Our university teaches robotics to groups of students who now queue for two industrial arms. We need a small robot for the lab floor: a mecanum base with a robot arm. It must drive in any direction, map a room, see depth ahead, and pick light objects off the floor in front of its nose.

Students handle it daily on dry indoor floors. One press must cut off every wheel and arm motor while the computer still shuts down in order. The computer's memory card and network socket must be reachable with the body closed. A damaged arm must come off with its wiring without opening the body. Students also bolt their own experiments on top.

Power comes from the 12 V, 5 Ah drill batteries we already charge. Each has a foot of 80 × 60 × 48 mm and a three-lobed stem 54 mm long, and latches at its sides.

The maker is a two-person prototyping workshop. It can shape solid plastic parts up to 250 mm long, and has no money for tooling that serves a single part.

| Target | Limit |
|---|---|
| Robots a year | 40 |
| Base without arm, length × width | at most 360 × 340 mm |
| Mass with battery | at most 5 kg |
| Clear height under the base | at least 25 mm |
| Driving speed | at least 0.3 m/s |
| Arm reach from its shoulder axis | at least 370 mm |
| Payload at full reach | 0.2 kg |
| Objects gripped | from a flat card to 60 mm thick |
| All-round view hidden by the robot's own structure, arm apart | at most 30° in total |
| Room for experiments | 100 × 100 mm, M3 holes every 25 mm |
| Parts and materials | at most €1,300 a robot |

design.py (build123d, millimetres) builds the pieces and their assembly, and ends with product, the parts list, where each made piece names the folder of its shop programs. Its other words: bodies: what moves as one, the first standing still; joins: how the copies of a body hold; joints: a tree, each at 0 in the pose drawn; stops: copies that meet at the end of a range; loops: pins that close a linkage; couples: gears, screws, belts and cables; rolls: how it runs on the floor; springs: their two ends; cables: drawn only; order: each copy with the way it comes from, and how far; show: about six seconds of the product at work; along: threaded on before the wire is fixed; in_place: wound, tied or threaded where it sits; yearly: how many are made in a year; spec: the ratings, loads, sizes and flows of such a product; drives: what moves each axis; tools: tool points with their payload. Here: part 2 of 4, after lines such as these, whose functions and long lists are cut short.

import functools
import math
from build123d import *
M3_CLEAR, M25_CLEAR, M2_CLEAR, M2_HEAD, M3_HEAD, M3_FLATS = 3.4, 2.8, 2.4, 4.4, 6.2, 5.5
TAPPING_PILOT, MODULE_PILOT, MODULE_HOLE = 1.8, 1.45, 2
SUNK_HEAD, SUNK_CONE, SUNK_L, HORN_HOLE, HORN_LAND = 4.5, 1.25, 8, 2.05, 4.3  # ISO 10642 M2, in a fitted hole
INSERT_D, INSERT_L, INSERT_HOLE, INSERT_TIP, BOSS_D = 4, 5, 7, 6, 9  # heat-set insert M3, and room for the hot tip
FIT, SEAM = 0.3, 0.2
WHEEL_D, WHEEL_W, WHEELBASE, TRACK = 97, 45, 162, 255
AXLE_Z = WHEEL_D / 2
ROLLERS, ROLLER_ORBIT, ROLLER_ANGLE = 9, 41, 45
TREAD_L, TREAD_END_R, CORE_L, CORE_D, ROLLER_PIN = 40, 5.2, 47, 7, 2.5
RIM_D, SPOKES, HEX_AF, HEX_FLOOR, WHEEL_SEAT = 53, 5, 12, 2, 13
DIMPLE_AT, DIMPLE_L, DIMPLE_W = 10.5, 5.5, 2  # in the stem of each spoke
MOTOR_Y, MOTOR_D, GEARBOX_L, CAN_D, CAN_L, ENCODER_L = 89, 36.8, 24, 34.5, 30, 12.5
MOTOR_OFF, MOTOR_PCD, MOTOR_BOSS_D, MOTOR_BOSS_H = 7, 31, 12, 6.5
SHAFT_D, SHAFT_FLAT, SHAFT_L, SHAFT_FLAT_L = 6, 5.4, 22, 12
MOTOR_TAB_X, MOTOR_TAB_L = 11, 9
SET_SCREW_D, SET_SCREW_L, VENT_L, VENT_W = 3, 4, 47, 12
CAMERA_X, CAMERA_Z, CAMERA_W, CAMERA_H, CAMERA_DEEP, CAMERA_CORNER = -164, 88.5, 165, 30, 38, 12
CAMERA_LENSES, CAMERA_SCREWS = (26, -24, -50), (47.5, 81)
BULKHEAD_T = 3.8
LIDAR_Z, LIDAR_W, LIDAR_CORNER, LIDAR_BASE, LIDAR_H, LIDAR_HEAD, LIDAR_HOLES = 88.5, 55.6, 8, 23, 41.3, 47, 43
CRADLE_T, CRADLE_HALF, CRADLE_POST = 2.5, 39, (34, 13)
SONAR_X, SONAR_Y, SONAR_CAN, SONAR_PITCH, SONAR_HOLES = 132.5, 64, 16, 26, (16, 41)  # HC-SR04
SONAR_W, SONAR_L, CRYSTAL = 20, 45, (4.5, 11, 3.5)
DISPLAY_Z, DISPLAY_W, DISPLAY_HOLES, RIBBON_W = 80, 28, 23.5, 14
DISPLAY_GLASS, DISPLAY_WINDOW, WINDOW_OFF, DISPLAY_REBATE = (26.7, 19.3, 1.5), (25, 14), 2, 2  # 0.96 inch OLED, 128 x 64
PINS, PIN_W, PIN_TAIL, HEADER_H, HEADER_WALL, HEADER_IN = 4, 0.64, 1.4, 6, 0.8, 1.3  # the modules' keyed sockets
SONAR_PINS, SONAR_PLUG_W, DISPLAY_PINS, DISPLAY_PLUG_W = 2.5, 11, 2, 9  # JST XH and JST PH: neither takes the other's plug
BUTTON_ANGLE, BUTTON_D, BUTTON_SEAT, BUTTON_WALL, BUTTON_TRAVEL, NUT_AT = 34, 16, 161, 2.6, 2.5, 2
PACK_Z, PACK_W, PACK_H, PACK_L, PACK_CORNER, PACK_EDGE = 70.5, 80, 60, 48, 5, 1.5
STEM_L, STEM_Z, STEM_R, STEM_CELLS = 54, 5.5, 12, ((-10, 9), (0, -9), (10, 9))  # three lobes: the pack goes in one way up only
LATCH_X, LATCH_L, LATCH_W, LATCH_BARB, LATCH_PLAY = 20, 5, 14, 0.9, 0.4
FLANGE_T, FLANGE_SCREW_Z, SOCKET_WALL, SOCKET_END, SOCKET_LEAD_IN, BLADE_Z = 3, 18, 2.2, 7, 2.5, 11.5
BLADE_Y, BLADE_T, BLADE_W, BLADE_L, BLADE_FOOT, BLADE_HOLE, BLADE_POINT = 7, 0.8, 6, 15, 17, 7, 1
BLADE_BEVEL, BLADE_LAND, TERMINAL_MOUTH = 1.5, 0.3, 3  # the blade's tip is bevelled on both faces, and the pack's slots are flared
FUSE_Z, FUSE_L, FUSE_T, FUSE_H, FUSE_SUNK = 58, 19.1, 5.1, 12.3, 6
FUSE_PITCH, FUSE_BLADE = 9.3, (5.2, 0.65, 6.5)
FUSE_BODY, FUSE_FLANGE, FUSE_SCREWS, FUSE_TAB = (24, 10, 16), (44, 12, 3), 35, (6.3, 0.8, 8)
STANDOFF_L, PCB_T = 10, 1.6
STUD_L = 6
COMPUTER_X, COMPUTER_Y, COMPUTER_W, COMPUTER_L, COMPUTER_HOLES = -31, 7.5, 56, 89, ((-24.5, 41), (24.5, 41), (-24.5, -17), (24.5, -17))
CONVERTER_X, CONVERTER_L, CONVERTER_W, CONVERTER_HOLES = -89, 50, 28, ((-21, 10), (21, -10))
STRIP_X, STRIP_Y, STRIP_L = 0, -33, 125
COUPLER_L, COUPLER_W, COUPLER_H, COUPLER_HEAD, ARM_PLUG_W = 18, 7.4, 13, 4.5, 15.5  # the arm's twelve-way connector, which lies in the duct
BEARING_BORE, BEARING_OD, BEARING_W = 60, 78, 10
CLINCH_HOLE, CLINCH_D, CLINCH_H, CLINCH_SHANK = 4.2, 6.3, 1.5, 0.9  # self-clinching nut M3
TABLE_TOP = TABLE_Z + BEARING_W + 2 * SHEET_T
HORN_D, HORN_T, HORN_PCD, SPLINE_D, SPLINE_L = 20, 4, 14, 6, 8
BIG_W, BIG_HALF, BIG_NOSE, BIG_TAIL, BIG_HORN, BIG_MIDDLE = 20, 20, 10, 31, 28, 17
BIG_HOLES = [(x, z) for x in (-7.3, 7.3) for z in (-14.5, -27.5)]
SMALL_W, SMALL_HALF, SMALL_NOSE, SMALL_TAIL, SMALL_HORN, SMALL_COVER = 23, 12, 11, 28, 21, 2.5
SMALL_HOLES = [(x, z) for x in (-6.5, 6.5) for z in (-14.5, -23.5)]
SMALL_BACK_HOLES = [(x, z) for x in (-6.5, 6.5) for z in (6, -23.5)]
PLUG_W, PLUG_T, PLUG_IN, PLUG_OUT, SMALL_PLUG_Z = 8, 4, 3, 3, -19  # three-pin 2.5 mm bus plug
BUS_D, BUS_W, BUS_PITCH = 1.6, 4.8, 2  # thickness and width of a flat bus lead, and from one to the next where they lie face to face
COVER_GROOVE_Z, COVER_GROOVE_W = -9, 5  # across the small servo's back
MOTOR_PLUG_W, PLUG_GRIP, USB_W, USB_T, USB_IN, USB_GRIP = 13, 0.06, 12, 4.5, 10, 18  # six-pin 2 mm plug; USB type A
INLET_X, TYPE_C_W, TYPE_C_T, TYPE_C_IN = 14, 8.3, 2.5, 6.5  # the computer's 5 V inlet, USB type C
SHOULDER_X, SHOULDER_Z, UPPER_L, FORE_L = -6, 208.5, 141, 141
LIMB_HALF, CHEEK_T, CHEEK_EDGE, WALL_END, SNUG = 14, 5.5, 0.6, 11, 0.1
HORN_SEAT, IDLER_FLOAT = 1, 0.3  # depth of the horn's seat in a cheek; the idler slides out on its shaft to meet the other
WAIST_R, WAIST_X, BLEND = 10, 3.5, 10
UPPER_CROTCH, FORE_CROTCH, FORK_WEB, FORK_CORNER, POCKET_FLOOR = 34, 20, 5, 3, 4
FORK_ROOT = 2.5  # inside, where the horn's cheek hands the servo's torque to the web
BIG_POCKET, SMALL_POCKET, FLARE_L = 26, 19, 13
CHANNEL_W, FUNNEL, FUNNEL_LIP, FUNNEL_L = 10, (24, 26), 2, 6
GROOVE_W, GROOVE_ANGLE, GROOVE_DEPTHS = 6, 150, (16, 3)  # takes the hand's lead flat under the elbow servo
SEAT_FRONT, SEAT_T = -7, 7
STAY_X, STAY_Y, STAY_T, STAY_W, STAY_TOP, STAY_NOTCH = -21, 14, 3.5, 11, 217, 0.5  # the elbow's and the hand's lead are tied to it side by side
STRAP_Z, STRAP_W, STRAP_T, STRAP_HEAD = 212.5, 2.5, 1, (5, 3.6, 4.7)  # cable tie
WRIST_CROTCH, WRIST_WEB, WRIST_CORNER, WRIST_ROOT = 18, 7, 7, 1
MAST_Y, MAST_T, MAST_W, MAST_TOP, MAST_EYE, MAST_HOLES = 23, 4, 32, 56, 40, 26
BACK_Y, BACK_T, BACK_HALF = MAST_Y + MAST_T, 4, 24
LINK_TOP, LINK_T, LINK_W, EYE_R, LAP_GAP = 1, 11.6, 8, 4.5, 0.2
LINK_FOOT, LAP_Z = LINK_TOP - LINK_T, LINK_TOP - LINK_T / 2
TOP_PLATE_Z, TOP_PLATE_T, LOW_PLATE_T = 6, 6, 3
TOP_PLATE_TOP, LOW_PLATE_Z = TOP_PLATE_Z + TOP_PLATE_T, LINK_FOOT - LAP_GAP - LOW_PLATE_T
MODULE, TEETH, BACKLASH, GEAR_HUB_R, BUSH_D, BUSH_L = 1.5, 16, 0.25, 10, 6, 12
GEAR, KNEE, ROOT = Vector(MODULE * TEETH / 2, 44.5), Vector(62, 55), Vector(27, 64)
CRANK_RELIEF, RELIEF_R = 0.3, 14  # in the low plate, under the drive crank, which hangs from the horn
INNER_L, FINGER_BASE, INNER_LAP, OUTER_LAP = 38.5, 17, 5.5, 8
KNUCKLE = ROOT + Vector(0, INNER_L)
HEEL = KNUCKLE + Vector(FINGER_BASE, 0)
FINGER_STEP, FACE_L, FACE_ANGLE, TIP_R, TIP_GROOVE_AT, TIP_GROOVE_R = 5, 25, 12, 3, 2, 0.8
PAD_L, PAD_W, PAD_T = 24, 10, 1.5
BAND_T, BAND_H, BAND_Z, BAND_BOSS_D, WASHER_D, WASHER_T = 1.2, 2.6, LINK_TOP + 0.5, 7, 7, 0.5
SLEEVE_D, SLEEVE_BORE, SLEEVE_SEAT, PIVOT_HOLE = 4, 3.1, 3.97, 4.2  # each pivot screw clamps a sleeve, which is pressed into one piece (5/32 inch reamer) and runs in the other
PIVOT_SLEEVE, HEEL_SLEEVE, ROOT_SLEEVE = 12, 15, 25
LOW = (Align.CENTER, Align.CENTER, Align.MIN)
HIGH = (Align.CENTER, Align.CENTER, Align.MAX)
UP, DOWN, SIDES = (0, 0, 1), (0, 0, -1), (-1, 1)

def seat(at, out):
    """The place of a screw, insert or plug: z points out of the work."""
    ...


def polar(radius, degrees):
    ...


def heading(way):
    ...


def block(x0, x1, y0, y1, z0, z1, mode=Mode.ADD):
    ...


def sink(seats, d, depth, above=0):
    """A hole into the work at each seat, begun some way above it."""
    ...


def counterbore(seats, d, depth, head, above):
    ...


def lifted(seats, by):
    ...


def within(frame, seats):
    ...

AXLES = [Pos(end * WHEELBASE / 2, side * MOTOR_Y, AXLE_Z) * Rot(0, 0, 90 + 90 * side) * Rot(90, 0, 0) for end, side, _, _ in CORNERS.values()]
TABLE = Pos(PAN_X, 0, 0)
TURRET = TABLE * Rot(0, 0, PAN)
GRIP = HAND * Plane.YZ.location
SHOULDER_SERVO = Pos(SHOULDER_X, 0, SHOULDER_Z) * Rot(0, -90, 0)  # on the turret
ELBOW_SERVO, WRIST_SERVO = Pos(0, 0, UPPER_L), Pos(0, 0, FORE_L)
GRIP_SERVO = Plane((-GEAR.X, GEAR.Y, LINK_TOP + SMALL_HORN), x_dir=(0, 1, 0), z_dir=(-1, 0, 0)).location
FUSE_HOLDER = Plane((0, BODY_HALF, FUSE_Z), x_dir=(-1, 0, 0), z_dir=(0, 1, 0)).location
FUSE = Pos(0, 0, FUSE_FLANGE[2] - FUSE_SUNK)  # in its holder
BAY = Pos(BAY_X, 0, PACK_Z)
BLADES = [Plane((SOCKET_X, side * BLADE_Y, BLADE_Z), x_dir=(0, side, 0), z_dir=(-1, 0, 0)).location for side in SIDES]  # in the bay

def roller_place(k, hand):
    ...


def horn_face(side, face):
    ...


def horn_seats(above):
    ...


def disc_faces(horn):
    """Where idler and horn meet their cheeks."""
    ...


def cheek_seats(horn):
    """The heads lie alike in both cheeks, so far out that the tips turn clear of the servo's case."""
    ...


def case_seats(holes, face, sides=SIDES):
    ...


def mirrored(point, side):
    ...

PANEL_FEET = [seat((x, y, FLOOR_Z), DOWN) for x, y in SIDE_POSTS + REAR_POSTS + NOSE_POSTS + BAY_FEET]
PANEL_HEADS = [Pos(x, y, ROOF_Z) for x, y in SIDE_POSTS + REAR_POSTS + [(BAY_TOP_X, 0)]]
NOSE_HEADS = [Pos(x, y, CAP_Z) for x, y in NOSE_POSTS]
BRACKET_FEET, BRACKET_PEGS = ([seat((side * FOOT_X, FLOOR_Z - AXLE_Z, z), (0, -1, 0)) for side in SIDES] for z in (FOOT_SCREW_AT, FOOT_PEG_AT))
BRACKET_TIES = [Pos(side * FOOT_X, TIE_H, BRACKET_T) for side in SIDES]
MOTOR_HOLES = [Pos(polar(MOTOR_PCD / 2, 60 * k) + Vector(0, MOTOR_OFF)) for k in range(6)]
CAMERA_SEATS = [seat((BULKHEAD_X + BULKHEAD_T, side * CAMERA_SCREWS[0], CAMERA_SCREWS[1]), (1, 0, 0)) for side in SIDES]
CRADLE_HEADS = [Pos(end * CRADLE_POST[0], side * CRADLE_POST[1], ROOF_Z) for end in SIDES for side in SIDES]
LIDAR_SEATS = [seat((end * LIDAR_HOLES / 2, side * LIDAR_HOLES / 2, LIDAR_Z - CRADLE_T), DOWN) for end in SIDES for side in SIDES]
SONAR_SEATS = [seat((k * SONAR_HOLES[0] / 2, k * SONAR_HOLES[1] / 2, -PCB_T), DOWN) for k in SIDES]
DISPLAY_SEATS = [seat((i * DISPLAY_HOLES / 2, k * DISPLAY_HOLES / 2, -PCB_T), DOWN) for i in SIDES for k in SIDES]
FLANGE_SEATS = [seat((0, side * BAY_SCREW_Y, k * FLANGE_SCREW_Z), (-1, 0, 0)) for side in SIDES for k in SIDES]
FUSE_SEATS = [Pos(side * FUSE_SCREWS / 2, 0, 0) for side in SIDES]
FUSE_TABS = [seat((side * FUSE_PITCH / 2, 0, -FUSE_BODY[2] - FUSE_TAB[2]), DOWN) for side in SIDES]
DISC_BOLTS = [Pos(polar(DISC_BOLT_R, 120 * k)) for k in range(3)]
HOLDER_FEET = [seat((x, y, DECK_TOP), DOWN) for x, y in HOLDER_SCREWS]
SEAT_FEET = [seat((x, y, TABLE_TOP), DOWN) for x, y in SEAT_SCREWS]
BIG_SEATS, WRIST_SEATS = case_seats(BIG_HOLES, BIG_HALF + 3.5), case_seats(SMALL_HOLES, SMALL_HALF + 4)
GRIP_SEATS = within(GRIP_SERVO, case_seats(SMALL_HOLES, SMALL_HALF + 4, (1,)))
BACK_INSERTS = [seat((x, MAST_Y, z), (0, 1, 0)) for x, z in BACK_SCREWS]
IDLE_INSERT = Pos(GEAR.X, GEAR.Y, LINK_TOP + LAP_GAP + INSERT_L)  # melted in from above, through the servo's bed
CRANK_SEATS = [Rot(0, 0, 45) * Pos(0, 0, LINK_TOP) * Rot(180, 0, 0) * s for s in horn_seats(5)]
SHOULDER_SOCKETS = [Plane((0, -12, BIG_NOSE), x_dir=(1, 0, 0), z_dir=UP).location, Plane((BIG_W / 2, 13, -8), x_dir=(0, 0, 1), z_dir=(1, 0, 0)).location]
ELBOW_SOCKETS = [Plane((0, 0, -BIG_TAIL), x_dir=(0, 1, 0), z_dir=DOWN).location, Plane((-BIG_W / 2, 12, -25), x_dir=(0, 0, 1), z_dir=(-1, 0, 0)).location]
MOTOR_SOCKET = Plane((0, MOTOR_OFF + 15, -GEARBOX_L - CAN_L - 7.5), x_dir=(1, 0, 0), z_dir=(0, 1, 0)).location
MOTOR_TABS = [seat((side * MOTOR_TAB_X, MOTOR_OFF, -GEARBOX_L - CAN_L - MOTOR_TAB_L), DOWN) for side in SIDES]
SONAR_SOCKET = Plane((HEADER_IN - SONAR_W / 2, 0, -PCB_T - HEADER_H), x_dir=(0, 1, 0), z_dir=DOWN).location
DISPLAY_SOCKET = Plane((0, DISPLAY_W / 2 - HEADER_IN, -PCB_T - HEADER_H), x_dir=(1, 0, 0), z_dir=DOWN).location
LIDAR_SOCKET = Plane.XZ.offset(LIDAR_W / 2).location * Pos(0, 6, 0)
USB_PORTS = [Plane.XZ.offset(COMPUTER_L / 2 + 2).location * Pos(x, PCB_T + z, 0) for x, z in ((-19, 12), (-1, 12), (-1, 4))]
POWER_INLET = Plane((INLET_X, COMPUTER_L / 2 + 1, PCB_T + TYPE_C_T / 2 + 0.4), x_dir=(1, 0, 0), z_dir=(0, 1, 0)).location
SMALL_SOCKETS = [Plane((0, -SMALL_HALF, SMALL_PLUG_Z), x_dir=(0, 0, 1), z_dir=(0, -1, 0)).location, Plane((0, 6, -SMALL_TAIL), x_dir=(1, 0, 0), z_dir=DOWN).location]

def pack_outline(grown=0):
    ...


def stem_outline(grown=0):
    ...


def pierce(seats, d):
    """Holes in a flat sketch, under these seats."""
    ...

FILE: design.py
def make_shoulder_bracket():
    rear, bed = SHOULDER_X + BIG_TAIL - 0.5, SHOULDER_Z - BIG_W / 2
    with BuildPart() as bracket:
        block(SEAT_FRONT, rear, -BIG_POCKET, BIG_POCKET, TABLE_TOP, TABLE_TOP + SEAT_T)
        with BuildSketch(Plane.XZ) as flank:
            Polygon((SEAT_FRONT, TABLE_TOP), (rear, TABLE_TOP), (rear, SHOULDER_Z + BIG_W / 2 + 1), (SHOULDER_X + WALL_END, SHOULDER_Z + BIG_W / 2 + 1),
                    (SHOULDER_X + WALL_END, bed - 1), (SEAT_FRONT + 4, TABLE_TOP + SEAT_T), (SEAT_FRONT, TABLE_TOP + SEAT_T), align=None)
            fillet(flank.vertices().group_by(Axis.Y)[-1], 1.5)
        extrude(amount=BIG_POCKET, both=True)
        fillet(bracket.edges().filter_by(Axis.Z).group_by(Axis.X)[0], 2)
        block(SEAT_FRONT, rear, -BIG_HALF - SNUG, BIG_HALF + SNUG, bed, 240, Mode.SUBTRACT)
        chamfer(bracket.edges().filter_by(Axis.X).group_by(Axis.Z)[-1].filter_by_position(Axis.Y, -BIG_HALF - 1, BIG_HALF + 1), 0.5)
        with BuildSketch(Plane.XZ.offset(-STAY_Y)) as stay:  # holds the leads in front of the axis, on the side that a backward swing opens
            Polygon((SEAT_FRONT, TABLE_TOP), (SEAT_FRONT, TABLE_TOP + SEAT_T), (STAY_X + STAY_T, bed - 1), (STAY_X + STAY_T, STAY_TOP), (STAY_X, STAY_TOP),
                    (STAY_X, TABLE_TOP + SEAT_T), (STAY_X + SEAT_T, TABLE_TOP), align=None)
            fillet(stay.vertices().group_by(Axis.Y)[-1], 1.5)
        extrude(amount=STAY_W / 2, both=True)
        with Locations(*[(STAY_X, STAY_Y + side * STAY_W / 2, STRAP_Z) for side in SIDES]):
            Box(3 * STAY_T, 2 * STAY_NOTCH, STRAP_W + 2 * SEAM, mode=Mode.SUBTRACT)
        sink([DISC_BOLTS[0] * Pos(0, 0, bed)], 8, bed - TABLE_TOP)  # room for the rear disc screw
        counterbore(within(SHOULDER_SERVO, BIG_SEATS), M2_CLEAR, 4, M2_HEAD, 4)
        sink(SEAT_FEET, INSERT_D, INSERT_L + 0.6)
    return bracket.part


# ---------------------------------------------------------------- arm

def fork(horn, crotch, web, corner, root):
    """Two round-ended cheeks and their web. Horn and idler slide into seats and stop on the axis; countersunk screws in fitted holes take the torque without play."""
    inner = horn - HORN_SEAT
    with BuildPart() as yoke:
        with BuildSketch(Plane.XZ):
            Circle(LIMB_HALF)
            Rectangle(2 * LIMB_HALF, crotch + web, align=(Align.CENTER, Align.MIN))
        extrude(amount=inner + CHEEK_T, both=True)
        fillet(yoke.edges().filter_by(Axis.X).group_by(Axis.Z)[-1], corner)
        flanks = yoke.edges().filter_by(Axis.Z).group_by(Axis.Y)
        chamfer(flanks[0] + flanks[-1], CHEEK_EDGE)
        block(-20, 20, -inner, inner, -20, crotch, Mode.SUBTRACT)
        fillet(yoke.edges().filter_by(Axis.X).filter_by_position(Axis.Z, crotch - 0.1, crotch + 0.1), root)
        with BuildSketch(Plane.XZ.offset(-horn)):  # the seats
            SlotCenterPoint((0, -LIMB_HALF / 2), (0, 0), HORN_D + 2 * SNUG)
        extrude(amount=2 * horn + IDLER_FLOAT, mode=Mode.SUBTRACT)
        with Locations(*[face * Pos(0, side * LIMB_HALF, 0) * Rot(45, 0, 0) for side, face in zip(SIDES, disc_faces(horn))]):
            Box(HORN_D, 1.4, 1.4, mode=Mode.SUBTRACT)  # lead-in for horn and idler
        counterbore(cheek_seats(horn), HORN_HOLE, HORN_LAND + 0.5, SUNK_HEAD, 1)
        with Locations(*cheek_seats(horn)):
            Cone(SUNK_HEAD / 2 - SUNK_CONE, SUNK_HEAD / 2, SUNK_CONE, align=HIGH, mode=Mode.SUBTRACT)
        sink([horn_face(side, inner + CHEEK_T) for side in SIDES], SPLINE_D, CHEEK_T + 0.5)
    return yoke.part


def waist(start, end, flare=None):
    """Flat in front and round behind, blended into the fork at its start; at its end a blend, or a cone out to flare."""
    with BuildPart() as bar:
        with BuildSketch(Plane.YZ.offset(WAIST_X)) as half:
            with BuildLine():
                RadiusArc((WAIST_R + BLEND, start), (WAIST_R, start + BLEND), BLEND)
                if flare:
                    Polyline((WAIST_R, start + BLEND), (WAIST_R, end - FLARE_L), (flare, end), (0, end))
                else:
                    Line((WAIST_R, start + BLEND), (WAIST_R, end - BLEND))
                    RadiusArc((WAIST_R, end - BLEND), (WAIST_R + BLEND, end), BLEND)
                    Line((WAIST_R + BLEND, end), (0, end))
                Polyline((0, end), (0, start), (WAIST_R + BLEND, start))
            make_face()
        revolve(axis=Axis((WAIST_X, 0, 0), DOWN), revolution_arc=180)
        profile = Plane.YZ.offset(WAIST_X) * half.sketch_local
        for face in (profile, mirror(profile, Plane.XZ, mode=Mode.PRIVATE)):
            extrude(face, amount=WAIST_X + LIMB_HALF, dir=(-1, 0, 0))
        block(-LIMB_HALF, LIMB_HALF, -40, 40, start, end, Mode.INTERSECT)
        block(-LIMB_HALF, LIMB_HALF, -WAIST_R - BLEND, WAIST_R + BLEND, start - CHEEK_EDGE, start)  # the flat front runs on into the fork without a seam
    return bar.part


def channel(start, end):
    """The way of the bus leads through a limb, roofed so that it prints."""
    half = CHANNEL_W / 2
    with BuildPart() as way:
        with BuildSketch(Plane.XY.offset(start - 1)):
            Polygon((-half, -half), (half - 2, -half), (2 * half - 2, 0), (half - 2, half), (-half, half), align=None)
        extrude(amount=end - start + 2)
        for z, size in ((start - 1, FUNNEL), (start + FUNNEL_LIP, FUNNEL), (start + FUNNEL_LIP + FUNNEL_L, (CHANNEL_W - 1, CHANNEL_W - 1))):
            with BuildSketch(Plane.XY.offset(z)):  # a funnel in the crotch: it keeps the leads off the cheeks, and leaves them 3.5 mm over the shoulder servo's corner
                Rectangle(*size)
        loft(ruled=True)
    return way.part


def pocket(length, tail, inner, outer, corner):
    """The two walls that hold the next servo, and their floor."""
    floor = length - tail
    with BuildPart() as walls:
        block(-LIMB_HALF, LIMB_HALF, -outer, outer, floor - POCKET_FLOOR, length - WALL_END)
        if corner:
            fillet(walls.edges().filter_by(Axis.X).group_by(Axis.Z)[0], corner)
        fillet(walls.edges().filter_by(Axis.Y).group_by(Axis.Z)[-1], 3)
        block(-20, 20, -inner - SNUG, inner + SNUG, floor, length, Mode.SUBTRACT)
        chamfer(walls.edges().filter_by(Axis.X).group_by(Axis.Z)[-1].filter_by_position(Axis.Y, -inner - 1, inner + 1), 0.5)
    return walls.part


def make_upper_arm():
    floor = UPPER_L - BIG_TAIL
    with BuildPart() as arm:
        add(fork(BIG_HORN, UPPER_CROTCH, FORK_WEB, FORK_CORNER, FORK_ROOT))
        add(waist(UPPER_CROTCH + FORK_WEB, floor - POCKET_FLOOR))
        add(pocket(UPPER_L, BIG_TAIL, BIG_HALF, BIG_POCKET, FORK_CORNER))
        add(channel(UPPER_CROTCH, floor), mode=Mode.SUBTRACT)
        with BuildSketch(Plane((0, 0, floor), x_dir=polar(1, GROOVE_ANGLE), z_dir=polar(1, GROOVE_ANGLE - 90))):
            Polygon((0, 1), (0, -GROOVE_DEPTHS[0]), (LIMB_HALF, -GROOVE_DEPTHS[1]), (BIG_HALF, -GROOVE_DEPTHS[1]), (BIG_HALF, 1), align=None)
        extrude(amount=GROOVE_W / 2, both=True, mode=Mode.SUBTRACT)
        counterbore(within(ELBOW_SERVO, BIG_SEATS), M2_CLEAR, 4, M2_HEAD, 4)
    return arm.part


def make_forearm():
    floor = FORE_L - SMALL_TAIL
    with BuildPart() as arm:
        add(fork(BIG_HORN, FORE_CROTCH, FORK_WEB, FORK_CORNER, FORK_ROOT))
        add(waist(FORE_CROTCH + FORK_WEB, floor - POCKET_FLOOR, SMALL_POCKET - 0.5))
        add(pocket(FORE_L, SMALL_TAIL, SMALL_HALF, SMALL_POCKET, 0))
        add(channel(FORE_CROTCH, floor), mode=Mode.SUBTRACT)
        with Locations(*within(WRIST_SERVO, SMALL_SOCKETS)):  # window and recess for the plugs
            Box(PLUG_W + 1, PLUG_T + 1, 13, align=LOW, mode=Mode.SUBTRACT)
        counterbore(within(WRIST_SERVO, WRIST_SEATS), M2_CLEAR, 4.5, M2_HEAD, 4)
    return arm.part


def make_wrist_bracket():
    with BuildPart() as bracket:
        add(fork(SMALL_HORN, WRIST_CROTCH, WRIST_WEB, WRIST_CORNER, WRIST_ROOT))
        block(-20, 20, -MAST_W / 2 - FIT, MAST_W / 2 + FIT, MAST_Y, 40, Mode.SUBTRACT)  # bed of the camera bracket
        sink(within(Plane.YZ.location, BACK_INSERTS), INSERT_D, WRIST_WEB)
    return bracket.part


# ---------------------------------------------------------------- gripper

def make_camera_bracket():
    with BuildPart() as mast:
        with BuildSketch(Plane.XZ.offset(-MAST_Y)):
            with Locations((0, (MAST_TOP - LIMB_HALF) / 2)):
                RectangleRounded(MAST_W, MAST_TOP + LIMB_HALF, 2.5)
            with Locations((0, MAST_EYE)):
                Rectangle(13, 16, mode=Mode.SUBTRACT)
                RectangleRounded(21, 7, 2, mode=Mode.SUBTRACT)
                with GridLocations(MAST_HOLES, MAST_HOLES, 2, 2):
                    Circle(M2_CLEAR / 2, mode=Mode.SUBTRACT)
        extrude(amount=-MAST_T)
        sink(BACK_INSERTS, M3_CLEAR, 1, MAST_T + 1)
    return mast.part


def palm_outline():
    with BuildSketch() as palm:
        edge = [(BACK_HALF, BACK_Y), (ROOT.X + 3, BACK_Y + 8), (ROOT.X + 5, ROOT.Y), (ROOT.X, ROOT.Y), (ROOT.X - 5, ROOT.Y)]
        with BuildLine():
            for side in SIDES:
                Polyline(*[(side * x, y) for x, y in edge[:3]])
                ThreePointArc((side * edge[2][0], ROOT.Y), (side * ROOT.X, ROOT.Y + 5), (side * (ROOT.X - 3), ROOT.Y + 4))
            ThreePointArc((3 - ROOT.X, ROOT.Y + 4), (0, ROOT.Y - 4), (ROOT.X - 3, ROOT.Y + 4))
            Line((-BACK_HALF, BACK_Y), (BACK_HALF, BACK_Y))
        make_face()
        fillet([palm.vertices().sort_by_distance((side * edge[1][0], edge[1][1]))[0] for side in SIDES], 10)
    return palm.sketch


def make_gripper_frame():
    top, under = TOP_PLATE_TOP, TOP_PLATE_Z - LINK_TOP - LAP_GAP
    roots = [Pos(side * ROOT.X, ROOT.Y, 0) for side in SIDES]
    with BuildPart() as frame:
        for z, thick in ((TOP_PLATE_Z, TOP_PLATE_T), (LOW_PLATE_Z, LOW_PLATE_T)):
            extrude(Pos(0, 0, z) * palm_outline(), amount=thick, dir=UP)
        block(-BACK_HALF, BACK_HALF, BACK_Y, BACK_Y + BACK_T, LOW_PLATE_Z, top)
        with Locations((GEAR.X, GEAR.Y, TOP_PLATE_Z)):
            Cylinder(BOSS_D / 2, under, align=HIGH)  # boss of the second crank
        with Locations(*lifted(roots, TOP_PLATE_Z)):
            Cylinder(BAND_BOSS_D / 2, under, align=HIGH)  # each carries a rubber band
        with Locations(GRIP_SERVO):
            block(-SMALL_W / 2 - FIT, SMALL_W / 2 + FIT, 0, SMALL_HALF, -SMALL_TAIL - FIT, SMALL_NOSE + FIT, Mode.SUBTRACT)
        sink([Pos(-GEAR.X, GEAR.Y, top)], HORN_D + 1, 30)
        block(-KNEE.X, RELIEF_R - GEAR.X, BACK_Y + BACK_T, GEAR.Y + RELIEF_R, LINK_FOOT - LAP_GAP - CRANK_RELIEF, LINK_FOOT, Mode.SUBTRACT)  # room under the drive crank
        sink(GRIP_SEATS, M2_CLEAR, 5)
        sink(lifted(GRIP_SEATS, TOP_PLATE_Z - LOW_PLATE_Z), M2_HEAD, LOW_PLATE_T + 0.1, 1)  # for the driver
        counterbore([IDLE_INSERT], INSERT_D, INSERT_L, INSERT_TIP, TOP_PLATE_T)
        sink([Pos(GEAR.X, GEAR.Y, LINK_FOOT)], M3_CLEAR, 5)
        sink(lifted(roots, top), SLEEVE_SEAT, 30)
        with BuildSketch(Plane.XY.offset(top - ROOT_SLEEVE)):  # the nuts sink in until they meet the sleeves
            with Locations(*roots):
                RegularPolygon(M3_FLATS / 2 + LAP_GAP, 6, major_radius=False)
        extrude(amount=-LOW_PLATE_T, mode=Mode.SUBTRACT)
        counterbore(lifted(BACK_INSERTS, MAST_T + 2), M3_CLEAR, 3, M3_HEAD, 3)
    return frame.part


def tooth():
    """One involute tooth, 20 degrees, pointing along x."""
    pitch = MODULE * TEETH / 2
    base = pitch * math.cos(math.radians(20))
    involute = lambda r: math.degrees(math.tan(a := math.acos(base / r)) - a)
    half = lambda r: 90 / TEETH - math.degrees(BACKLASH / 4 / pitch) + involute(pitch) - involute(r)
    radii = (base, pitch + MODULE / 6, pitch + MODULE)
    with BuildSketch() as shape:
        with BuildLine():
            for side in SIDES:
                ThreePointArc(*[polar(r, side * half(r)) for r in radii])
            Line(polar(radii[2], half(radii[2])), polar(radii[2], -half(radii[2])))
            Polyline(polar(base, half(base)), polar(GEAR_HUB_R - 1, half(base) + 2), polar(GEAR_HUB_R - 1, -half(base) - 2), polar(base, -half(base)))
        make_face()
    return shape.sketch


def crank(side, places):
    """A geared crank along x, with a tooth at each of these pitches from the line of centres."""
    length, mesh = (KNEE - GEAR).length, 180 - side * heading(KNEE - GEAR)
    with BuildPart() as lever:
        with BuildSketch(Plane.XY.offset(LINK_FOOT)):
            Circle(GEAR_HUB_R)
            SlotCenterPoint((length / 2, 0), (length, 0), 2 * EYE_R)
            for k in places:
                add(tooth(), rotation=mesh + k * 360 / TEETH)
            pierce([Pos(length, 0)], SLEEVE_SEAT)
        extrude(amount=LINK_T)
        block(length - OUTER_LAP, length + 10, -10, 10, LAP_Z - LAP_GAP / 2, LINK_TOP, Mode.SUBTRACT)
    return lever.part


def make_drive_crank():
    with BuildPart() as lever:
        add(crank(-1, (-2, -1, 0, 1, 2)))
        counterbore(CRANK_SEATS, M2_CLEAR, 6, M2_HEAD, LINK_T)
        sink([Pos(0, 0, LINK_TOP)], SPLINE_D, LINK_T)
    return lever.part


def make_idle_crank():
    with BuildPart() as lever:
        add(crank(1, (-1.5, -0.5, 0.5, 1.5)))
        sink([Pos(0, 0, LINK_FOOT + BUSH_L)], BUSH_D + FIT, BUSH_L)  # runs on a sleeve
    return lever.part


def link(length, laps):
    """A bar along x with an eye at each end; laps: how far its lower half stands back from each eye."""
    with BuildPart() as bar:
        with BuildSketch(Plane.XY.offset(LINK_FOOT)):
            Rectangle(length, LINK_W, align=(Align.MIN, Align.CENTER))
            with Locations((0, 0), (length, 0)):
                Circle(EYE_R)
                Circle(PIVOT_HOLE / 2, mode=Mode.SUBTRACT)
        extrude(amount=LINK_T)
        for x, lap in zip((0, length), laps):
            if lap:
                block(x - lap, x + lap, -10, 10, LINK_FOOT, LAP_Z + LAP_GAP / 2, Mode.SUBTRACT)
    return bar.part


def make_outer_link():
    return link((HEEL - KNEE).length, (OUTER_LAP, INNER_LAP))


def make_inner_link():
    return link(INNER_L, (0, INNER_LAP))


FACE_START = Vector(-EYE_R, FINGER_STEP)
FACE_WAY = polar(1, 90 + FACE_ANGLE)


def make_right_finger():
    face_end, back = FACE_START + FACE_WAY * FACE_L, Vector(FINGER_BASE + EYE_R, FINGER_STEP)
    tip = face_end + polar(TIP_R, FACE_ANGLE)
    leave = heading(back - tip) + math.degrees(math.acos(TIP_R / (back - tip).length))
    with BuildPart() as finger:
        with BuildSketch(Plane.XY.offset(LINK_FOOT)):
            with BuildLine():
                Polyline(face_end, FACE_START, back, tip + polar(TIP_R, leave))
                ThreePointArc(tip + polar(TIP_R, leave), tip + FACE_WAY * TIP_R, face_end)
            make_face()
            with Locations(tip + polar(TIP_R, leave) + polar(TIP_GROOVE_AT, leave - 90)):  # the groove behind the tip
                Circle(TIP_GROOVE_R, mode=Mode.SUBTRACT)
        extrude(amount=LINK_T, dir=UP)
        with BuildSketch(Plane.XY.offset(LINK_FOOT)):
            SlotCenterPoint((FINGER_BASE / 2, 0), (FINGER_BASE, 0), 2 * EYE_R)
            with Locations((-EYE_R, 0)):
                Rectangle(FINGER_BASE + 2 * EYE_R, FINGER_STEP, align=(Align.MIN, Align.MIN))
            with Locations((LINK_W / 2, 0)):
                Rectangle(4, 11, align=(Align.MIN, Align.MAX))  # the stop on the inner link
            pierce([Pos(0, 0), Pos(FINGER_BASE, 0)], SLEEVE_SEAT)
        extrude(amount=(LINK_T - LAP_GAP) / 2)
    return finger.part


def make_left_finger():
    with BuildPart() as finger:
        add(mirror(make_right_finger(), Plane.YZ, mode=Mode.PRIVATE))
    return finger.part


def make_finger_pad():
    with BuildPart() as pad:
        with BuildSketch():
            RectangleRounded(PAD_L, PAD_W, 0.5)
        extrude(amount=PAD_T)
    return pad.part


# ---------------------------------------------------------------- bought units

def band_outline(grown):
    """Round the frame's boss and the heel's sleeve."""
    span, large, small = (HEEL - ROOT).length, BAND_BOSS_D / 2 + grown, SLEEVE_D / 2 + grown
    leave, heel = math.degrees(math.acos((large - small) / span)), Vector(span, 0)
    with BuildSketch() as loop:
        with BuildLine():
            ThreePointArc(polar(large, leave), (-large, 0), polar(large, -leave))
            ThreePointArc(heel + polar(small, -leave), (span + small, 0), heel + polar(small, leave))
            for side in SIDES:
                Line(polar(large, side * leave), heel + polar(small, side * leave))
        make_face()
    return loop.sketch


def make_rubber_band():
    with BuildPart() as band:
        extrude(band_outline(BAND_T), amount=BAND_H, dir=UP)
        extrude(band_outline(0), amount=BAND_H, dir=UP, mode=Mode.SUBTRACT)
    return band.part


def make_roller_tread():
    with BuildPart() as tread:
        with BuildSketch(Plane.XZ):
            with BuildLine():
                ThreePointArc((TREAD_END_R, -TREAD_L / 2), (AXLE_Z - ROLLER_ORBIT, 0), (TREAD_END_R, TREAD_L / 2))
                Polyline((TREAD_END_R, TREAD_L / 2), (CORE_D / 2, TREAD_L / 2), (CORE_D / 2, -TREAD_L / 2), (TREAD_END_R, -TREAD_L / 2))
            make_face()
        revolve(axis=Axis.Z)
    return tread.part


def make_roller_core():
    end = [(CORE_D / 2, TREAD_L / 2), (TREAD_END_R - 0.3, TREAD_L / 2), (TREAD_END_R - 1.5, CORE_L / 2), (ROLLER_PIN / 2 + 0.1, CORE_L / 2)]
    with BuildPart() as core:
        with BuildSketch(Plane.XZ):
            Polygon(*end, *[(r, -z) for r, z in reversed(end)], align=None)
        revolve(axis=Axis.Z)
    return core.part


def wheel_body(hand):
    """The black drum, with a lug at each end of each roller pin."""
    half, roller, start = WHEEL_W / 2, roller_place(0, hand), CORE_L / 2 + FIT
    with BuildPart() as carrier:
        for end in SIDES:
            eye = [(roller * Pos(polar(r, 45 * k + 22.5)) * Pos(0, 0, end * z)).position for r, z in ((3.6, start), (2.4, start + 2.6)) for k in range(8)]
            foot = [polar(r, end * hand * a) + Vector(0, 0, end * z) for r, a, z in ((29, 4, half - 0.5), (29, 42, half - 0.5), (39, 41, 17), (39, 11, half - 1.5), (31, 52, 11), (31, 0, 11))]
            ConvexPolyhedron([*eye, *foot], align=None)
        for k in (-1, 0, 1):
            with Locations(roller_place(k, hand)):
                Cylinder(AXLE_Z - ROLLER_ORBIT + 0.4, 2 * start - 0.02, mode=Mode.SUBTRACT)
        with Locations(roller):
            Cylinder(ROLLER_PIN / 2, 2 * start + 3)
    with BuildPart() as body:
        Cylinder(RIM_D / 2 + 4, WHEEL_W - 2)
        with PolarLocations(0, ROLLERS):
            add(carrier.part)
        sink([Pos(0, 0, half)], RIM_D, half + 9)
        sink([Pos(0, 0, -12)], RIM_D, half)
        sink([Pos(0, 0, 0)], 22, half)
    return body.part


def make_left_hand_wheel():
    return wheel_body(1)


def make_right_hand_wheel():
    return wheel_body(-1)


def make_wheel_centre():
    r, face = RIM_D / 2, WHEEL_W / 2
    with BuildPart() as rim:
        with BuildSketch(Plane.XZ):
            Polygon((2.2, -9), (10, -9), (10, 9), (r, 9), (r, face - 0.6), (r - 0.6, face), (r - 2.2, face), (r - 3.2, face - 1.5),
                    (12, face - 3), (6, face - 5.5), (5.5, face - 4), (3.8, face - 4), (3.8, WHEEL_SEAT), (2.2, WHEEL_SEAT), align=None)
        revolve(axis=Axis.Z)
        with BuildSketch(Plane.XY.offset(8)):
            with PolarLocations(0, SPOKES, 180 / SPOKES):
                Polygon((8, -2), (r - 5.3, -6), (r - 4.5, 0), (r - 5.3, 6), (8, 2), align=None)
        extrude(amount=face, mode=Mode.SUBTRACT)
        with BuildSketch(Plane.XY.offset(face - 6.5)):
            with PolarLocations(0, SPOKES):
                Polygon((15, -1), (r - 4.6, -4.8), (r - 4.6, 4.8), (15, 1), align=None)
            with PolarLocations(DIMPLE_AT, SPOKES):
                SlotOverall(DIMPLE_L, DIMPLE_W)
        extrude(amount=face, mode=Mode.SUBTRACT)
        with BuildSketch(Plane.XY.offset(HEX_FLOOR)):
            RegularPolygon(HEX_AF / 2 + 0.05, 6, major_radius=False)
        extrude(amount=-face, mode=Mode.SUBTRACT)
    return rim.part

def make_gearmotor():
    end = -GEARBOX_L - CAN_L
    with BuildPart() as motor:
        with Locations((0, MOTOR_OFF, 0)):
            Cylinder(MOTOR_D / 2, GEARBOX_L, align=HIGH)
            Cylinder(CAN_D / 2, -end, align=HIGH)
            with Locations((0, 0, end)):
                Cylinder(5, 3, align=HIGH)  # rear bearing
                with Locations((0, 0, -2.5)):
                    Cylinder(CAN_D / 2 - 1, PCB_T, align=HIGH)  # encoder board
                    Cylinder(7, ENCODER_L - 2.5, align=HIGH)  # magnet disc
                    block(-7.5, 7.5, 9, 15, -8, 0)  # the encoder's socket
        with Locations(*MOTOR_TABS):
            Box(0.5, 2.8, MOTOR_TAB_L, align=HIGH)
        Cylinder(MOTOR_BOSS_D / 2, MOTOR_BOSS_H, align=LOW)
        chamfer(motor.edges().group_by(Axis.Z)[-1], 0.8)
        sink([Pos(0, 0, MOTOR_BOSS_H)], SHAFT_D + 0.06, 2 * MOTOR_BOSS_H)
        sink(MOTOR_HOLES, 3, 4)
        extrude(MOTOR_SOCKET * plug_outline(MOTOR_PLUG_W), amount=-PLUG_IN, mode=Mode.SUBTRACT)
    return motor.part


def make_gearmotor_shaft():
    with BuildPart() as shaft:
        with Locations((0, 0, SHAFT_L)):
            Cylinder(SHAFT_D / 2 - 0.015, SHAFT_L + MOTOR_BOSS_H - 0.1, align=HIGH)
        chamfer(shaft.edges().group_by(Axis.Z)[-1], 0.4)
        block(-5, 5, SHAFT_FLAT - SHAFT_D / 2, 5, SHAFT_L - SHAFT_FLAT_L, SHAFT_L, Mode.SUBTRACT)
    return shaft.part


def plug_outline(width=PLUG_W):
    with BuildSketch() as keyed:
        Rectangle(width, PLUG_T)
        chamfer(keyed.vertices().group_by(Axis.Y)[-1], 0.8)  # the key
    return keyed.sketch


def make_plug(width=PLUG_W):
    with BuildPart() as plug:
        extrude(Pos(0, 0, -PLUG_IN) * plug_outline(width + PLUG_GRIP), amount=PLUG_IN + PLUG_OUT, dir=UP)
    return plug.part


def make_usb_plug():
    with BuildPart() as plug:
        Box(USB_W + PLUG_GRIP, USB_T, USB_IN, align=HIGH)
        with BuildSketch():
            RectangleRounded(USB_W + 3, USB_T + 3, 2)
        extrude(amount=USB_GRIP)
        chamfer(plug.faces().sort_by(Axis.Z)[-1].edges(), 1)
    return plug.part


def make_power_plug():
    with BuildPart() as plug:
        with BuildSketch():
            SlotOverall(TYPE_C_W + PLUG_GRIP, TYPE_C_T)
        extrude(amount=-TYPE_C_IN)
        with BuildSketch():
            RectangleRounded(TYPE_C_W + 3.5, TYPE_C_T + 3.5, 2)
        extrude(amount=USB_GRIP)
        chamfer(plug.faces().sort_by(Axis.Z)[-1].edges(), 1)
    return plug.part


def make_arm_socket():
    with BuildPart() as socket:
        Box(COUPLER_L, COUPLER_W, COUPLER_H, align=HIGH)
        chamfer(socket.edges().filter_by(Axis.Z, reverse=True), 0.5)
        extrude(plug_outline(ARM_PLUG_W), amount=COUPLER_HEAD - COUPLER_H, mode=Mode.SUBTRACT)
    return socket.part


def make_arm_plug():
    with BuildPart() as plug:
        Box(COUPLER_L, COUPLER_W, COUPLER_HEAD, align=LOW)
        extrude(plug_outline(ARM_PLUG_W + PLUG_GRIP), amount=COUPLER_HEAD - COUPLER_H)
    return plug.part


def make_cable_tie():
    """Drawn round the stay and the two leads on its front, with the tail cut off."""
    deep, wide = STAY_T + BUS_D, STAY_W - 2 * STAY_NOTCH
    with BuildPart() as tie:
        with BuildSketch():
            RectangleRounded(deep + 2 * STRAP_T, wide + 2 * STRAP_T, STRAP_T)
            Rectangle(deep, wide, mode=Mode.SUBTRACT)
        extrude(amount=STRAP_W / 2, both=True)
        with Locations((0, wide / 2 + STRAP_T / 2 + STRAP_HEAD[1] / 2, 0)):
            Box(*STRAP_HEAD)
    return tie.part


def make_fuse_holder():
    with BuildPart() as holder:
        with BuildSketch():
            RectangleRounded(*FUSE_FLANGE[:2], 4)
            pierce(FUSE_SEATS, M3_CLEAR)
        extrude(amount=FUSE_FLANGE[2])
        Box(*FUSE_BODY, align=HIGH)
        with Locations(*FUSE_TABS):
            Box(*FUSE_TAB, align=HIGH)
        with Locations(FUSE):
            Box(FUSE_L + FIT, FUSE_T + FIT, FUSE_SUNK, align=LOW, mode=Mode.SUBTRACT)
            with GridLocations(FUSE_PITCH, 0, 2, 1):  # spring contacts
                Box(FUSE_BLADE[0] + FIT, FUSE_BLADE[1] - PLUG_GRIP, FUSE_BLADE[2] + 1, align=HIGH, mode=Mode.SUBTRACT)
    return holder.part


def make_fuse():
    with BuildPart() as fuse:
        Box(FUSE_L, FUSE_T, FUSE_H, align=LOW)
        chamfer(fuse.edges().group_by(Axis.Z)[-1], 0.5)
        with GridLocations(FUSE_PITCH, 0, 2, 1):
            Box(*FUSE_BLADE, align=HIGH)
    return fuse.part


def servo_details(half, horn, holes, sockets):
    """Horn-side bearing boss, shaft bores, screw holes and sockets of a servo case."""
    with Locations(horn_face(1, half)):
        Cylinder(6.5, horn - half - HORN_T - 0.3, align=LOW)
    sink([horn_face(side, horn) for side in SIDES], SPLINE_D + 0.1, HORN_T + SPLINE_L + 0.1)
    sink(holes, 2, 5.5)
    for socket in sockets:
        extrude(socket * plug_outline(), amount=-PLUG_IN, mode=Mode.SUBTRACT)


def big_servo(sockets):
    with BuildPart() as case:
        block(-BIG_W / 2, BIG_W / 2, -BIG_HALF, BIG_HALF, -BIG_TAIL, BIG_NOSE)
        fillet(case.edges().filter_by(Axis.Y), 1.5)
        add(middle_case(), mode=Mode.SUBTRACT)
        with Locations(horn_face(-1, BIG_HALF)):
            Cylinder(6.5, BIG_HORN - BIG_HALF - HORN_T - 0.3, align=LOW)
        servo_details(BIG_HALF, BIG_HORN, case_seats(BIG_HOLES, BIG_HALF), sockets)
    return case.part


def make_shoulder_servo():
    return big_servo(SHOULDER_SOCKETS)


def make_elbow_servo():
    return big_servo(ELBOW_SOCKETS)


def middle_case(sockets=()):
    """The aluminium middle case, which cools the motor."""
    with BuildPart() as middle:
        with BuildSketch(Plane.XZ):
            with Locations((0, (BIG_NOSE - BIG_TAIL) / 2)):
                RectangleRounded(BIG_W, BIG_NOSE + BIG_TAIL, 1.5)
                Rectangle(BIG_W - 3, BIG_NOSE + BIG_TAIL - 7, mode=Mode.SUBTRACT)
        extrude(amount=BIG_MIDDLE / 2, both=True)
        for socket in sockets:
            extrude(socket * plug_outline(), amount=-PLUG_IN, mode=Mode.SUBTRACT)
    return middle.part


def make_shoulder_servo_middle_case():
    return middle_case(SHOULDER_SOCKETS)


def make_elbow_servo_middle_case():
    return middle_case(ELBOW_SOCKETS)


def make_small_servo():
    with BuildPart() as case:
        block(-SMALL_W / 2, SMALL_W / 2, SMALL_COVER - SMALL_HALF, SMALL_HALF, -SMALL_TAIL, SMALL_NOSE)
        fillet(case.edges().filter_by(Axis.Y), 1.5)
        with BuildSketch(Plane.XZ.offset(SMALL_HALF)):
            with Locations((0, (SMALL_NOSE - SMALL_TAIL) / 2)):
                RectangleRounded(SMALL_W - 5, SMALL_NOSE + SMALL_TAIL - 4, 2)
        extrude(amount=-SMALL_COVER)
        block(-SMALL_W, SMALL_W, -SMALL_HALF, SMALL_COVER - SMALL_HALF, COVER_GROOVE_Z - COVER_GROOVE_W / 2, COVER_GROOVE_Z + COVER_GROOVE_W / 2, Mode.SUBTRACT)
        with BuildSketch(Plane.XZ.offset(SMALL_HALF - SMALL_COVER - 4)):  # seam of the back cover
            with Locations((0, (SMALL_NOSE - SMALL_TAIL) / 2)):
                Rectangle(SMALL_W + 2, SMALL_NOSE + SMALL_TAIL + 2)
                RectangleRounded(SMALL_W - 0.8, SMALL_NOSE + SMALL_TAIL - 0.8, 1.2, mode=Mode.SUBTRACT)
        extrude(amount=-0.4, mode=Mode.SUBTRACT)
        servo_details(SMALL_HALF, SMALL_HORN, case_seats(SMALL_HOLES, SMALL_HALF) + case_seats(SMALL_BACK_HOLES[::2], SMALL_HALF, (-1,)), SMALL_SOCKETS)
    return case.part


def make_horn(screwed=True):
    """Horn or idler disc on its shaft, with its face on z = 0."""
    with BuildPart() as horn:
        Cylinder(HORN_D / 2, HORN_T, align=HIGH)
        chamfer(horn.edges().filter_by(GeomType.CIRCLE), 0.4)
        Cylinder(SPLINE_D / 2, HORN_T + SPLINE_L, align=HIGH)
        sink(horn_seats(0), 2, HORN_T)
        sink([Pos(0, 0, 0)], SPLINE_D, 2)
        if screwed:
            with Locations((0, 0, -2)):
                Cylinder(2.5, 1.6, align=LOW)  # centre screw
    return horn.part


def make_pan_servo_horn():
    """A push fit on the spline, without its centre screw: the turning disc keeps it on."""
    return make_horn(screwed=False)


def bearing_ring(bore, outer):
    with BuildPart() as ring:
        with BuildSketch(Plane.XZ):
            with Locations(((bore + outer) / 4, BEARING_W / 2)):
                Rectangle((outer - bore) / 2, BEARING_W)
            chamfer(vertices(), 0.4)
            with Locations(((BEARING_BORE + BEARING_OD) / 4, BEARING_W / 2)):
                Circle(2.35, mode=Mode.SUBTRACT)
        revolve(axis=Axis.Z)
    return ring.part


def make_bearing_outer_ring():
    return bearing_ring(71.7, BEARING_OD)


def make_bearing_inner_ring():
    return bearing_ring(BEARING_BORE, 66.3)


def make_bearing_balls():
    radius = (BEARING_BORE + BEARING_OD) / 4
    with BuildPart() as balls:
        with BuildSketch(Plane.XZ):
            with Locations((radius, BEARING_W / 2 + 0.9)):
                Rectangle(1.6, 3.6)  # cage
        revolve(axis=Axis.Z)
        with Locations((0, 0, BEARING_W / 2)):
            with PolarLocations(radius, 28):
                Sphere(2.3)
    return balls.part


def make_depth_camera():
    with BuildPart() as camera:
        with BuildSketch(Plane.YZ):
            RectangleRounded(CAMERA_W, CAMERA_H, CAMERA_CORNER)
        extrude(amount=CAMERA_DEEP)
        with BuildSketch(Plane.YZ):
            RectangleRounded(CAMERA_W - 3, CAMERA_H - 3, CAMERA_CORNER - 1.5)
        extrude(amount=1.5, mode=Mode.SUBTRACT)
        lenses = [seat((1.5, y + 5, 1), (-1, 0, 0)) for y in CAMERA_LENSES]
        sink(lenses, 12, 1.5)
        sink(lenses, 6, 3)
        sink([seat((1.5, 18, z), (-1, 0, 0)) for z in (5, -4)], 3, 1)
        sink(within(Pos(-CAMERA_X - BULKHEAD_T, 0, -CAMERA_Z), CAMERA_SEATS), 3, 6)
    return camera.part


def make_lidar():
    with BuildPart() as lidar:
        with BuildSketch():
            RectangleRounded(LIDAR_W, LIDAR_W, LIDAR_CORNER)
        extrude(amount=LIDAR_BASE)
        Cylinder(LIDAR_HEAD / 2, LIDAR_H, align=LOW)
        fillet(lidar.edges().group_by(Axis.Z)[-1], 2)
        sink(within(Pos(0, 0, CRADLE_T - LIDAR_Z), LIDAR_SEATS), 2.5, 5)
        extrude(LIDAR_SOCKET * plug_outline(), amount=-PLUG_IN, mode=Mode.SUBTRACT)
    return lidar.part


def keyed_header(socket, pitch, width):
    """A shrouded four-pin socket that takes its plug one way round, with the solder tails on the board's other face."""
    with Locations(socket):
        Box(width + 2 * HEADER_WALL, PLUG_T + 2 * HEADER_WALL, HEADER_H, align=HIGH)
        with GridLocations(pitch, 0, PINS, 1):
            Box(PIN_W, PIN_W, HEADER_H + PCB_T + PIN_TAIL, align=HIGH)
    extrude(socket * plug_outline(width), amount=-PLUG_IN, mode=Mode.SUBTRACT)


def make_ultrasonic_module():
    with BuildPart() as sonar:
        Box(SONAR_W, SONAR_L, PCB_T, align=HIGH)
        with GridLocations(0, SONAR_PITCH, 1, 2):
            Cylinder(SONAR_CAN / 2, 12, align=LOW)
        sink([Pos(0, k * SONAR_PITCH / 2, 12) for k in SIDES], SONAR_CAN - 3, 1)
        with BuildSketch():
            with Locations(((SONAR_W - CRYSTAL[0]) / 2 - 0.5, 0)):
                SlotOverall(CRYSTAL[1], CRYSTAL[0], rotation=90)
        extrude(amount=CRYSTAL[2])
        keyed_header(SONAR_SOCKET, SONAR_PINS, SONAR_PLUG_W)
        sink(SONAR_SEATS, MODULE_HOLE, PCB_T)
    return sonar.part


def make_display():
    with BuildPart() as oled:
        Box(DISPLAY_W, DISPLAY_W, PCB_T, align=HIGH)
        Box(*DISPLAY_GLASS, align=LOW)
        block(-RIBBON_W / 2, RIBBON_W / 2, -DISPLAY_W / 2, 0, 0, 1)  # the ribbon
        keyed_header(DISPLAY_SOCKET, DISPLAY_PINS, DISPLAY_PLUG_W)
        sink(DISPLAY_SEATS, MODULE_HOLE, PCB_T)
    return oled.part


def make_power_switch():
    with BuildPart() as body:
        Cylinder(BUTTON_D / 2 + 1, 2, align=LOW)
        chamfer(body.edges().sort_by(Axis.Z)[-1], 0.8)
        Cylinder(BUTTON_D / 2, 15, align=HIGH)
        Cylinder(BUTTON_D / 2 - 1, 26, align=HIGH)
        with Locations((-4, 0, -26), (4, 0, -26)):
            Box(0.5, 2.8, 7, align=HIGH)
        sink([Pos(0, 0, 2)], 12.2, 2.5 + BUTTON_TRAVEL)
    return body.part


def make_power_button():
    with BuildPart() as button:
        with Locations((0, 0, -0.5)):
            Cylinder(6, 2.8, align=LOW)
        fillet(button.edges().sort_by(Axis.Z)[-1], 0.25)
    return button.part


def make_switch_nut():
    with BuildPart() as nut:
        with BuildSketch(Plane.XY.offset(-NUT_AT)):
            RegularPolygon(BUTTON_D / 2 + 1, 6, major_radius=False)
            Circle(BUTTON_D / 2 + 0.04, mode=Mode.SUBTRACT)
        extrude(amount=-3)
    return nut.part


def make_battery():
    half = PACK_W / 2
    with BuildPart() as pack:
        extrude(Plane.YZ * pack_outline(), amount=PACK_L)
        chamfer(pack.edges().filter_by(Axis.X, reverse=True), PACK_EDGE)
        extrude(Plane.YZ * stem_outline(), amount=STEM_L, dir=(-1, 0, 0))
        chamfer(pack.faces().sort_by(Axis.X)[0].edges(), PACK_EDGE)
        for side in SIDES:
            block(4, PACK_L, side * (half - 4.5), side * half, -LATCH_W / 2 - 1, LATCH_W / 2 + 1, Mode.SUBTRACT)
            with BuildSketch():  # a springy latch with its barb
                flank = [(3, half), (LATCH_X, half), (LATCH_X + LATCH_L, half + LATCH_BARB), (LATCH_X + LATCH_L, half), (PACK_L - 1, half), (PACK_L - 1, half - 1.5), (3, half - 1.5)]
                Polygon(*[(x, side * y) for x, y in flank[::-side]], align=None)
            extrude(amount=LATCH_W / 2, both=True)
        with Locations(*BLADES):
            Box(BLADE_T, BLADE_W + 1, BLADE_L + 1, align=HIGH, mode=Mode.SUBTRACT)  # spring terminals
        for blade in BLADES:
            mouth = [(TERMINAL_MOUTH / 2, 0), (0, -TERMINAL_MOUTH), (-TERMINAL_MOUTH / 2, 0)]
            with BuildSketch(Plane(blade * Pos(0, 0, -SOCKET_END - FIT) * Rot(90, 0, 0))):
                Polygon(*mouth[::-1], align=None)
            extrude(amount=(BLADE_W + 1) / 2, both=True, mode=Mode.SUBTRACT)
    return pack.part


def make_computer():
    front = -COMPUTER_L / 2 - 2
    with BuildPart() as board:
        with BuildSketch():
            RectangleRounded(COMPUTER_W, COMPUTER_L, 3)
            pierce([Pos(x, y) for x, y in COMPUTER_HOLES], 2.7)
        extrude(amount=PCB_T)
        for x, width, deep, high in ((-19, 14.5, 17, 16), (-1, 14.5, 17, 16), (18, 16, 21, 13.5)):  # USB and network sockets
            block(x - width / 2, x + width / 2, front, front + deep, PCB_T, PCB_T + high)
        block(22, 27, -13, 37, PCB_T, PCB_T + 8.5)  # pin header
        block(-12, 12, 0, 24, PCB_T, PCB_T + 3)  # heat sink
        for k in range(6):
            block(-12 + 4.5 * k, -10.5 + 4.5 * k, 0, 24, PCB_T, PCB_T + 10)
        block(-6, 6, 33, COMPUTER_L / 2 + 2, -1.5, 0)  # memory card
        with Locations(*USB_PORTS):
            Box(USB_W, USB_T, USB_IN, align=HIGH, mode=Mode.SUBTRACT)
        with Locations(POWER_INLET):
            Box(TYPE_C_W + 0.8, TYPE_C_T + 0.8, TYPE_C_IN + 1, align=HIGH)
        with BuildSketch(Plane(POWER_INLET)):
            SlotOverall(TYPE_C_W, TYPE_C_T)
        extrude(amount=-TYPE_C_IN, mode=Mode.SUBTRACT)
    return board.part


def make_converter():
    with BuildPart() as module:
        with BuildSketch():
            Rectangle(CONVERTER_L, CONVERTER_W)
            pierce([Pos(x, y) for x, y in CONVERTER_HOLES], 3.2)
        extrude(amount=PCB_T)
        block(-6, 6, -6, 6, PCB_T, PCB_T + 8)  # coil
        for end in SIDES:
            block(end * 17, end * 24, end * -4, end * 7, PCB_T, PCB_T + 9)  # terminals
            with Locations((end * 11.5, 0, PCB_T)):
                Cylinder(4, 10, align=LOW)
    return module.part


def make_led_strip():
    with BuildPart() as strip:
        block(0, STRIP_L, -5, 5, -0.6, 0)
        with Locations((STRIP_L / 2, 0, -0.6)):
            with GridLocations(STRIP_L / 8, 0, 8, 1):
                Box(5, 5, 1.6, align=HIGH)
    return strip.part


SCREW_HEADS = {2: (3.8, 1.5), 2.5: (4.5, 2), 3: (5.5, 2.5), 4: (7, 3)}  # ISO 4762: head, key


@functools.cache
def make_screw(d, length):
    head, key = SCREW_HEADS[d]
    with BuildPart() as screw:
        Cylinder(head / 2, d, align=LOW)
        Cylinder(d / 2, length, align=HIGH)
        chamfer(screw.edges().group_by(Axis.Z)[-1] + screw.edges().group_by(Axis.Z)[0], d / 10)
        with BuildSketch(Plane.XY.offset(d)):
            RegularPolygon(key / 2, 6, major_radius=False)
        extrude(amount=-0.55 * d, mode=Mode.SUBTRACT)
    return screw.part


def make_sunk_screw():
    """ISO 10642 M2 x 8."""
    with BuildPart() as screw:
        with BuildSketch(Plane.XZ):
            Polygon((0, -SUNK_L), (0.8, -SUNK_L), (1, 0.2 - SUNK_L), (1, -SUNK_CONE), (SUNK_HEAD / 2, 0), (0, 0), align=None)
        revolve(axis=Axis.Z)
        with BuildSketch():
            RegularPolygon(0.65, 6, major_radius=False)
        extrude(amount=-0.8, mode=Mode.SUBTRACT)
    return screw.part


def make_flanged_screw():
    """ISO 7380-2 M3 x 8: its flange spreads the clamping force on acrylic."""
    with BuildPart() as screw:
        with BuildSketch(Plane.XZ):
            Polygon((0, -8), (1.2, -8), (1.5, -7.7), (1.5, 0), (3.45, 0), (3.45, 0.7), (2.6, 0.7), (2.1, 1.3), (1.3, 1.65), (0, 1.65), align=None)
        revolve(axis=Axis.Z)
        with BuildSketch(Plane.XY.offset(1.65)):
            RegularPolygon(1, 6, major_radius=False)
        extrude(amount=-1.1, mode=Mode.SUBTRACT)
    return screw.part


def make_tapping_screw(d, length, head, high):
    with BuildPart() as screw:
        with BuildSketch(Plane.XZ):
            Polygon((0, -length), (d / 10, -length), (d / 2, 0.8 * d - length), (d / 2, 0), (head / 2, 0), (head / 2, 0.55 * high), (head / 3, high), (0, high), align=None)
        revolve(axis=Axis.Z)
        with Locations(Pos(0, 0, high), Pos(0, 0, high) * Rot(0, 0, 90)):
            Box(d, 0.5, high, mode=Mode.SUBTRACT)
    return screw.part


def make_set_screw():
    with BuildPart() as screw:
        Cylinder(SET_SCREW_D / 2, SET_SCREW_L, align=HIGH)
        chamfer(screw.edges().group_by(Axis.Z)[0], 0.45)
        with BuildSketch():
            RegularPolygon(0.75, 6, major_radius=False)
        extrude(amount=-1.6, mode=Mode.SUBTRACT)
    return screw.part


def make_nut(d, flats, high):
    with BuildPart() as nut:
        with BuildSketch():
            RegularPolygon(flats / 2, 6, major_radius=False)
            Circle(d / 2, mode=Mode.SUBTRACT)
        extrude(amount=high)
    return nut.part


def make_lock_nut():
    with BuildPart() as nut:
        add(make_nut(3, M3_FLATS, 2.4))
        Cylinder(2.6, 4, align=LOW)
        Cylinder(1.5, 10, mode=Mode.SUBTRACT)
    return nut.part


def make_clinch_nut():
    with BuildPart() as nut:
        Cylinder(CLINCH_D / 2, CLINCH_H, align=LOW)
        Cylinder(CLINCH_HOLE / 2, CLINCH_SHANK, align=HIGH)
        Cylinder(1.5, 10, mode=Mode.SUBTRACT)
    return nut.part


def make_sleeve(outer, bore, length, align=LOW):
    with BuildPart() as sleeve:
        Cylinder(outer / 2, length, align=align)
        Cylinder(bore / 2, length, align=align, mode=Mode.SUBTRACT)
    return sleeve.part


def make_standoff(d, flats):
    with BuildPart() as standoff:
        Cylinder(0.59 * flats, STANDOFF_L, align=LOW)
        chamfer(standoff.edges().filter_by(GeomType.CIRCLE), 0.08 * flats)
        with BuildSketch():
            RegularPolygon(flats / 2, 6, major_radius=False, rotation=30)
        extrude(amount=STANDOFF_L, mode=Mode.INTERSECT)
        Cylinder(d / 2, STUD_L, align=HIGH)
        chamfer(standoff.edges().group_by(Axis.Z)[0], d / 10)
        sink([Pos(0, 0, STANDOFF_L)], d, 2 * d)
    return standoff.part


# ---------------------------------------------------------------- where the small parts sit

def pivots(point, z):
    return [GRIP * Pos(mirrored(point, side)) * Pos(0, 0, z) for side in SIDES]


def bar_place(start, end, side, z=0):
    return GRIP * Pos(mirrored(start, side)) * Pos(0, 0, z) * Rot(0, 0, heading(mirrored(end - start, side)))


def pad_place(side):
    middle = mirrored(KNUCKLE + FACE_START + FACE_WAY * FACE_L / 2, side)
    return GRIP * Plane((middle.X, middle.Y, LAP_Z), x_dir=mirrored(FACE_WAY, side), z_dir=mirrored(polar(1, 180 + FACE_ANGLE), side)).location


INSERTS = {  # by the print that takes them
    "Side panel-1": PANEL_FEET[0:2] + PANEL_HEADS[0:2],
    "Display panel-1": PANEL_FEET[2:4] + PANEL_HEADS[2:4] + within(FUSE_HOLDER, FUSE_SEATS),
    "Left corner panel-1": [PANEL_FEET[4], PANEL_HEADS[4]],
    "Right corner panel-1": [PANEL_FEET[5], PANEL_HEADS[5]],
    "Front panel-1": PANEL_FEET[6:8] + NOSE_HEADS,
    "Battery panel-1": PANEL_FEET[8:10] + [PANEL_HEADS[6]] + within(BAY, FLANGE_SEATS),
    **{f"Motor bracket-{k + 1}": within(axle, BRACKET_FEET + BRACKET_TIES) for k, axle in enumerate(AXLES)},
    "Lidar cradle-1": CRADLE_HEADS,
    "Pan holder-1": within(TABLE, HOLDER_FEET),
    "Shoulder bracket-1": within(TURRET, SEAT_FEET),
    "Wrist bracket-1": within(GRIP, BACK_INSERTS),
    "Gripper frame-1": [GRIP * IDLE_INSERT],
}
FLANGED, SUNK = ("Floor screw", "Bracket screw"), ("Shoulder horn screw", "Elbow horn screw", "Wrist horn screw")
BLACKENED = ("Cap screw", "Shoulder case screw", "Elbow case screw", "Wrist case screw")
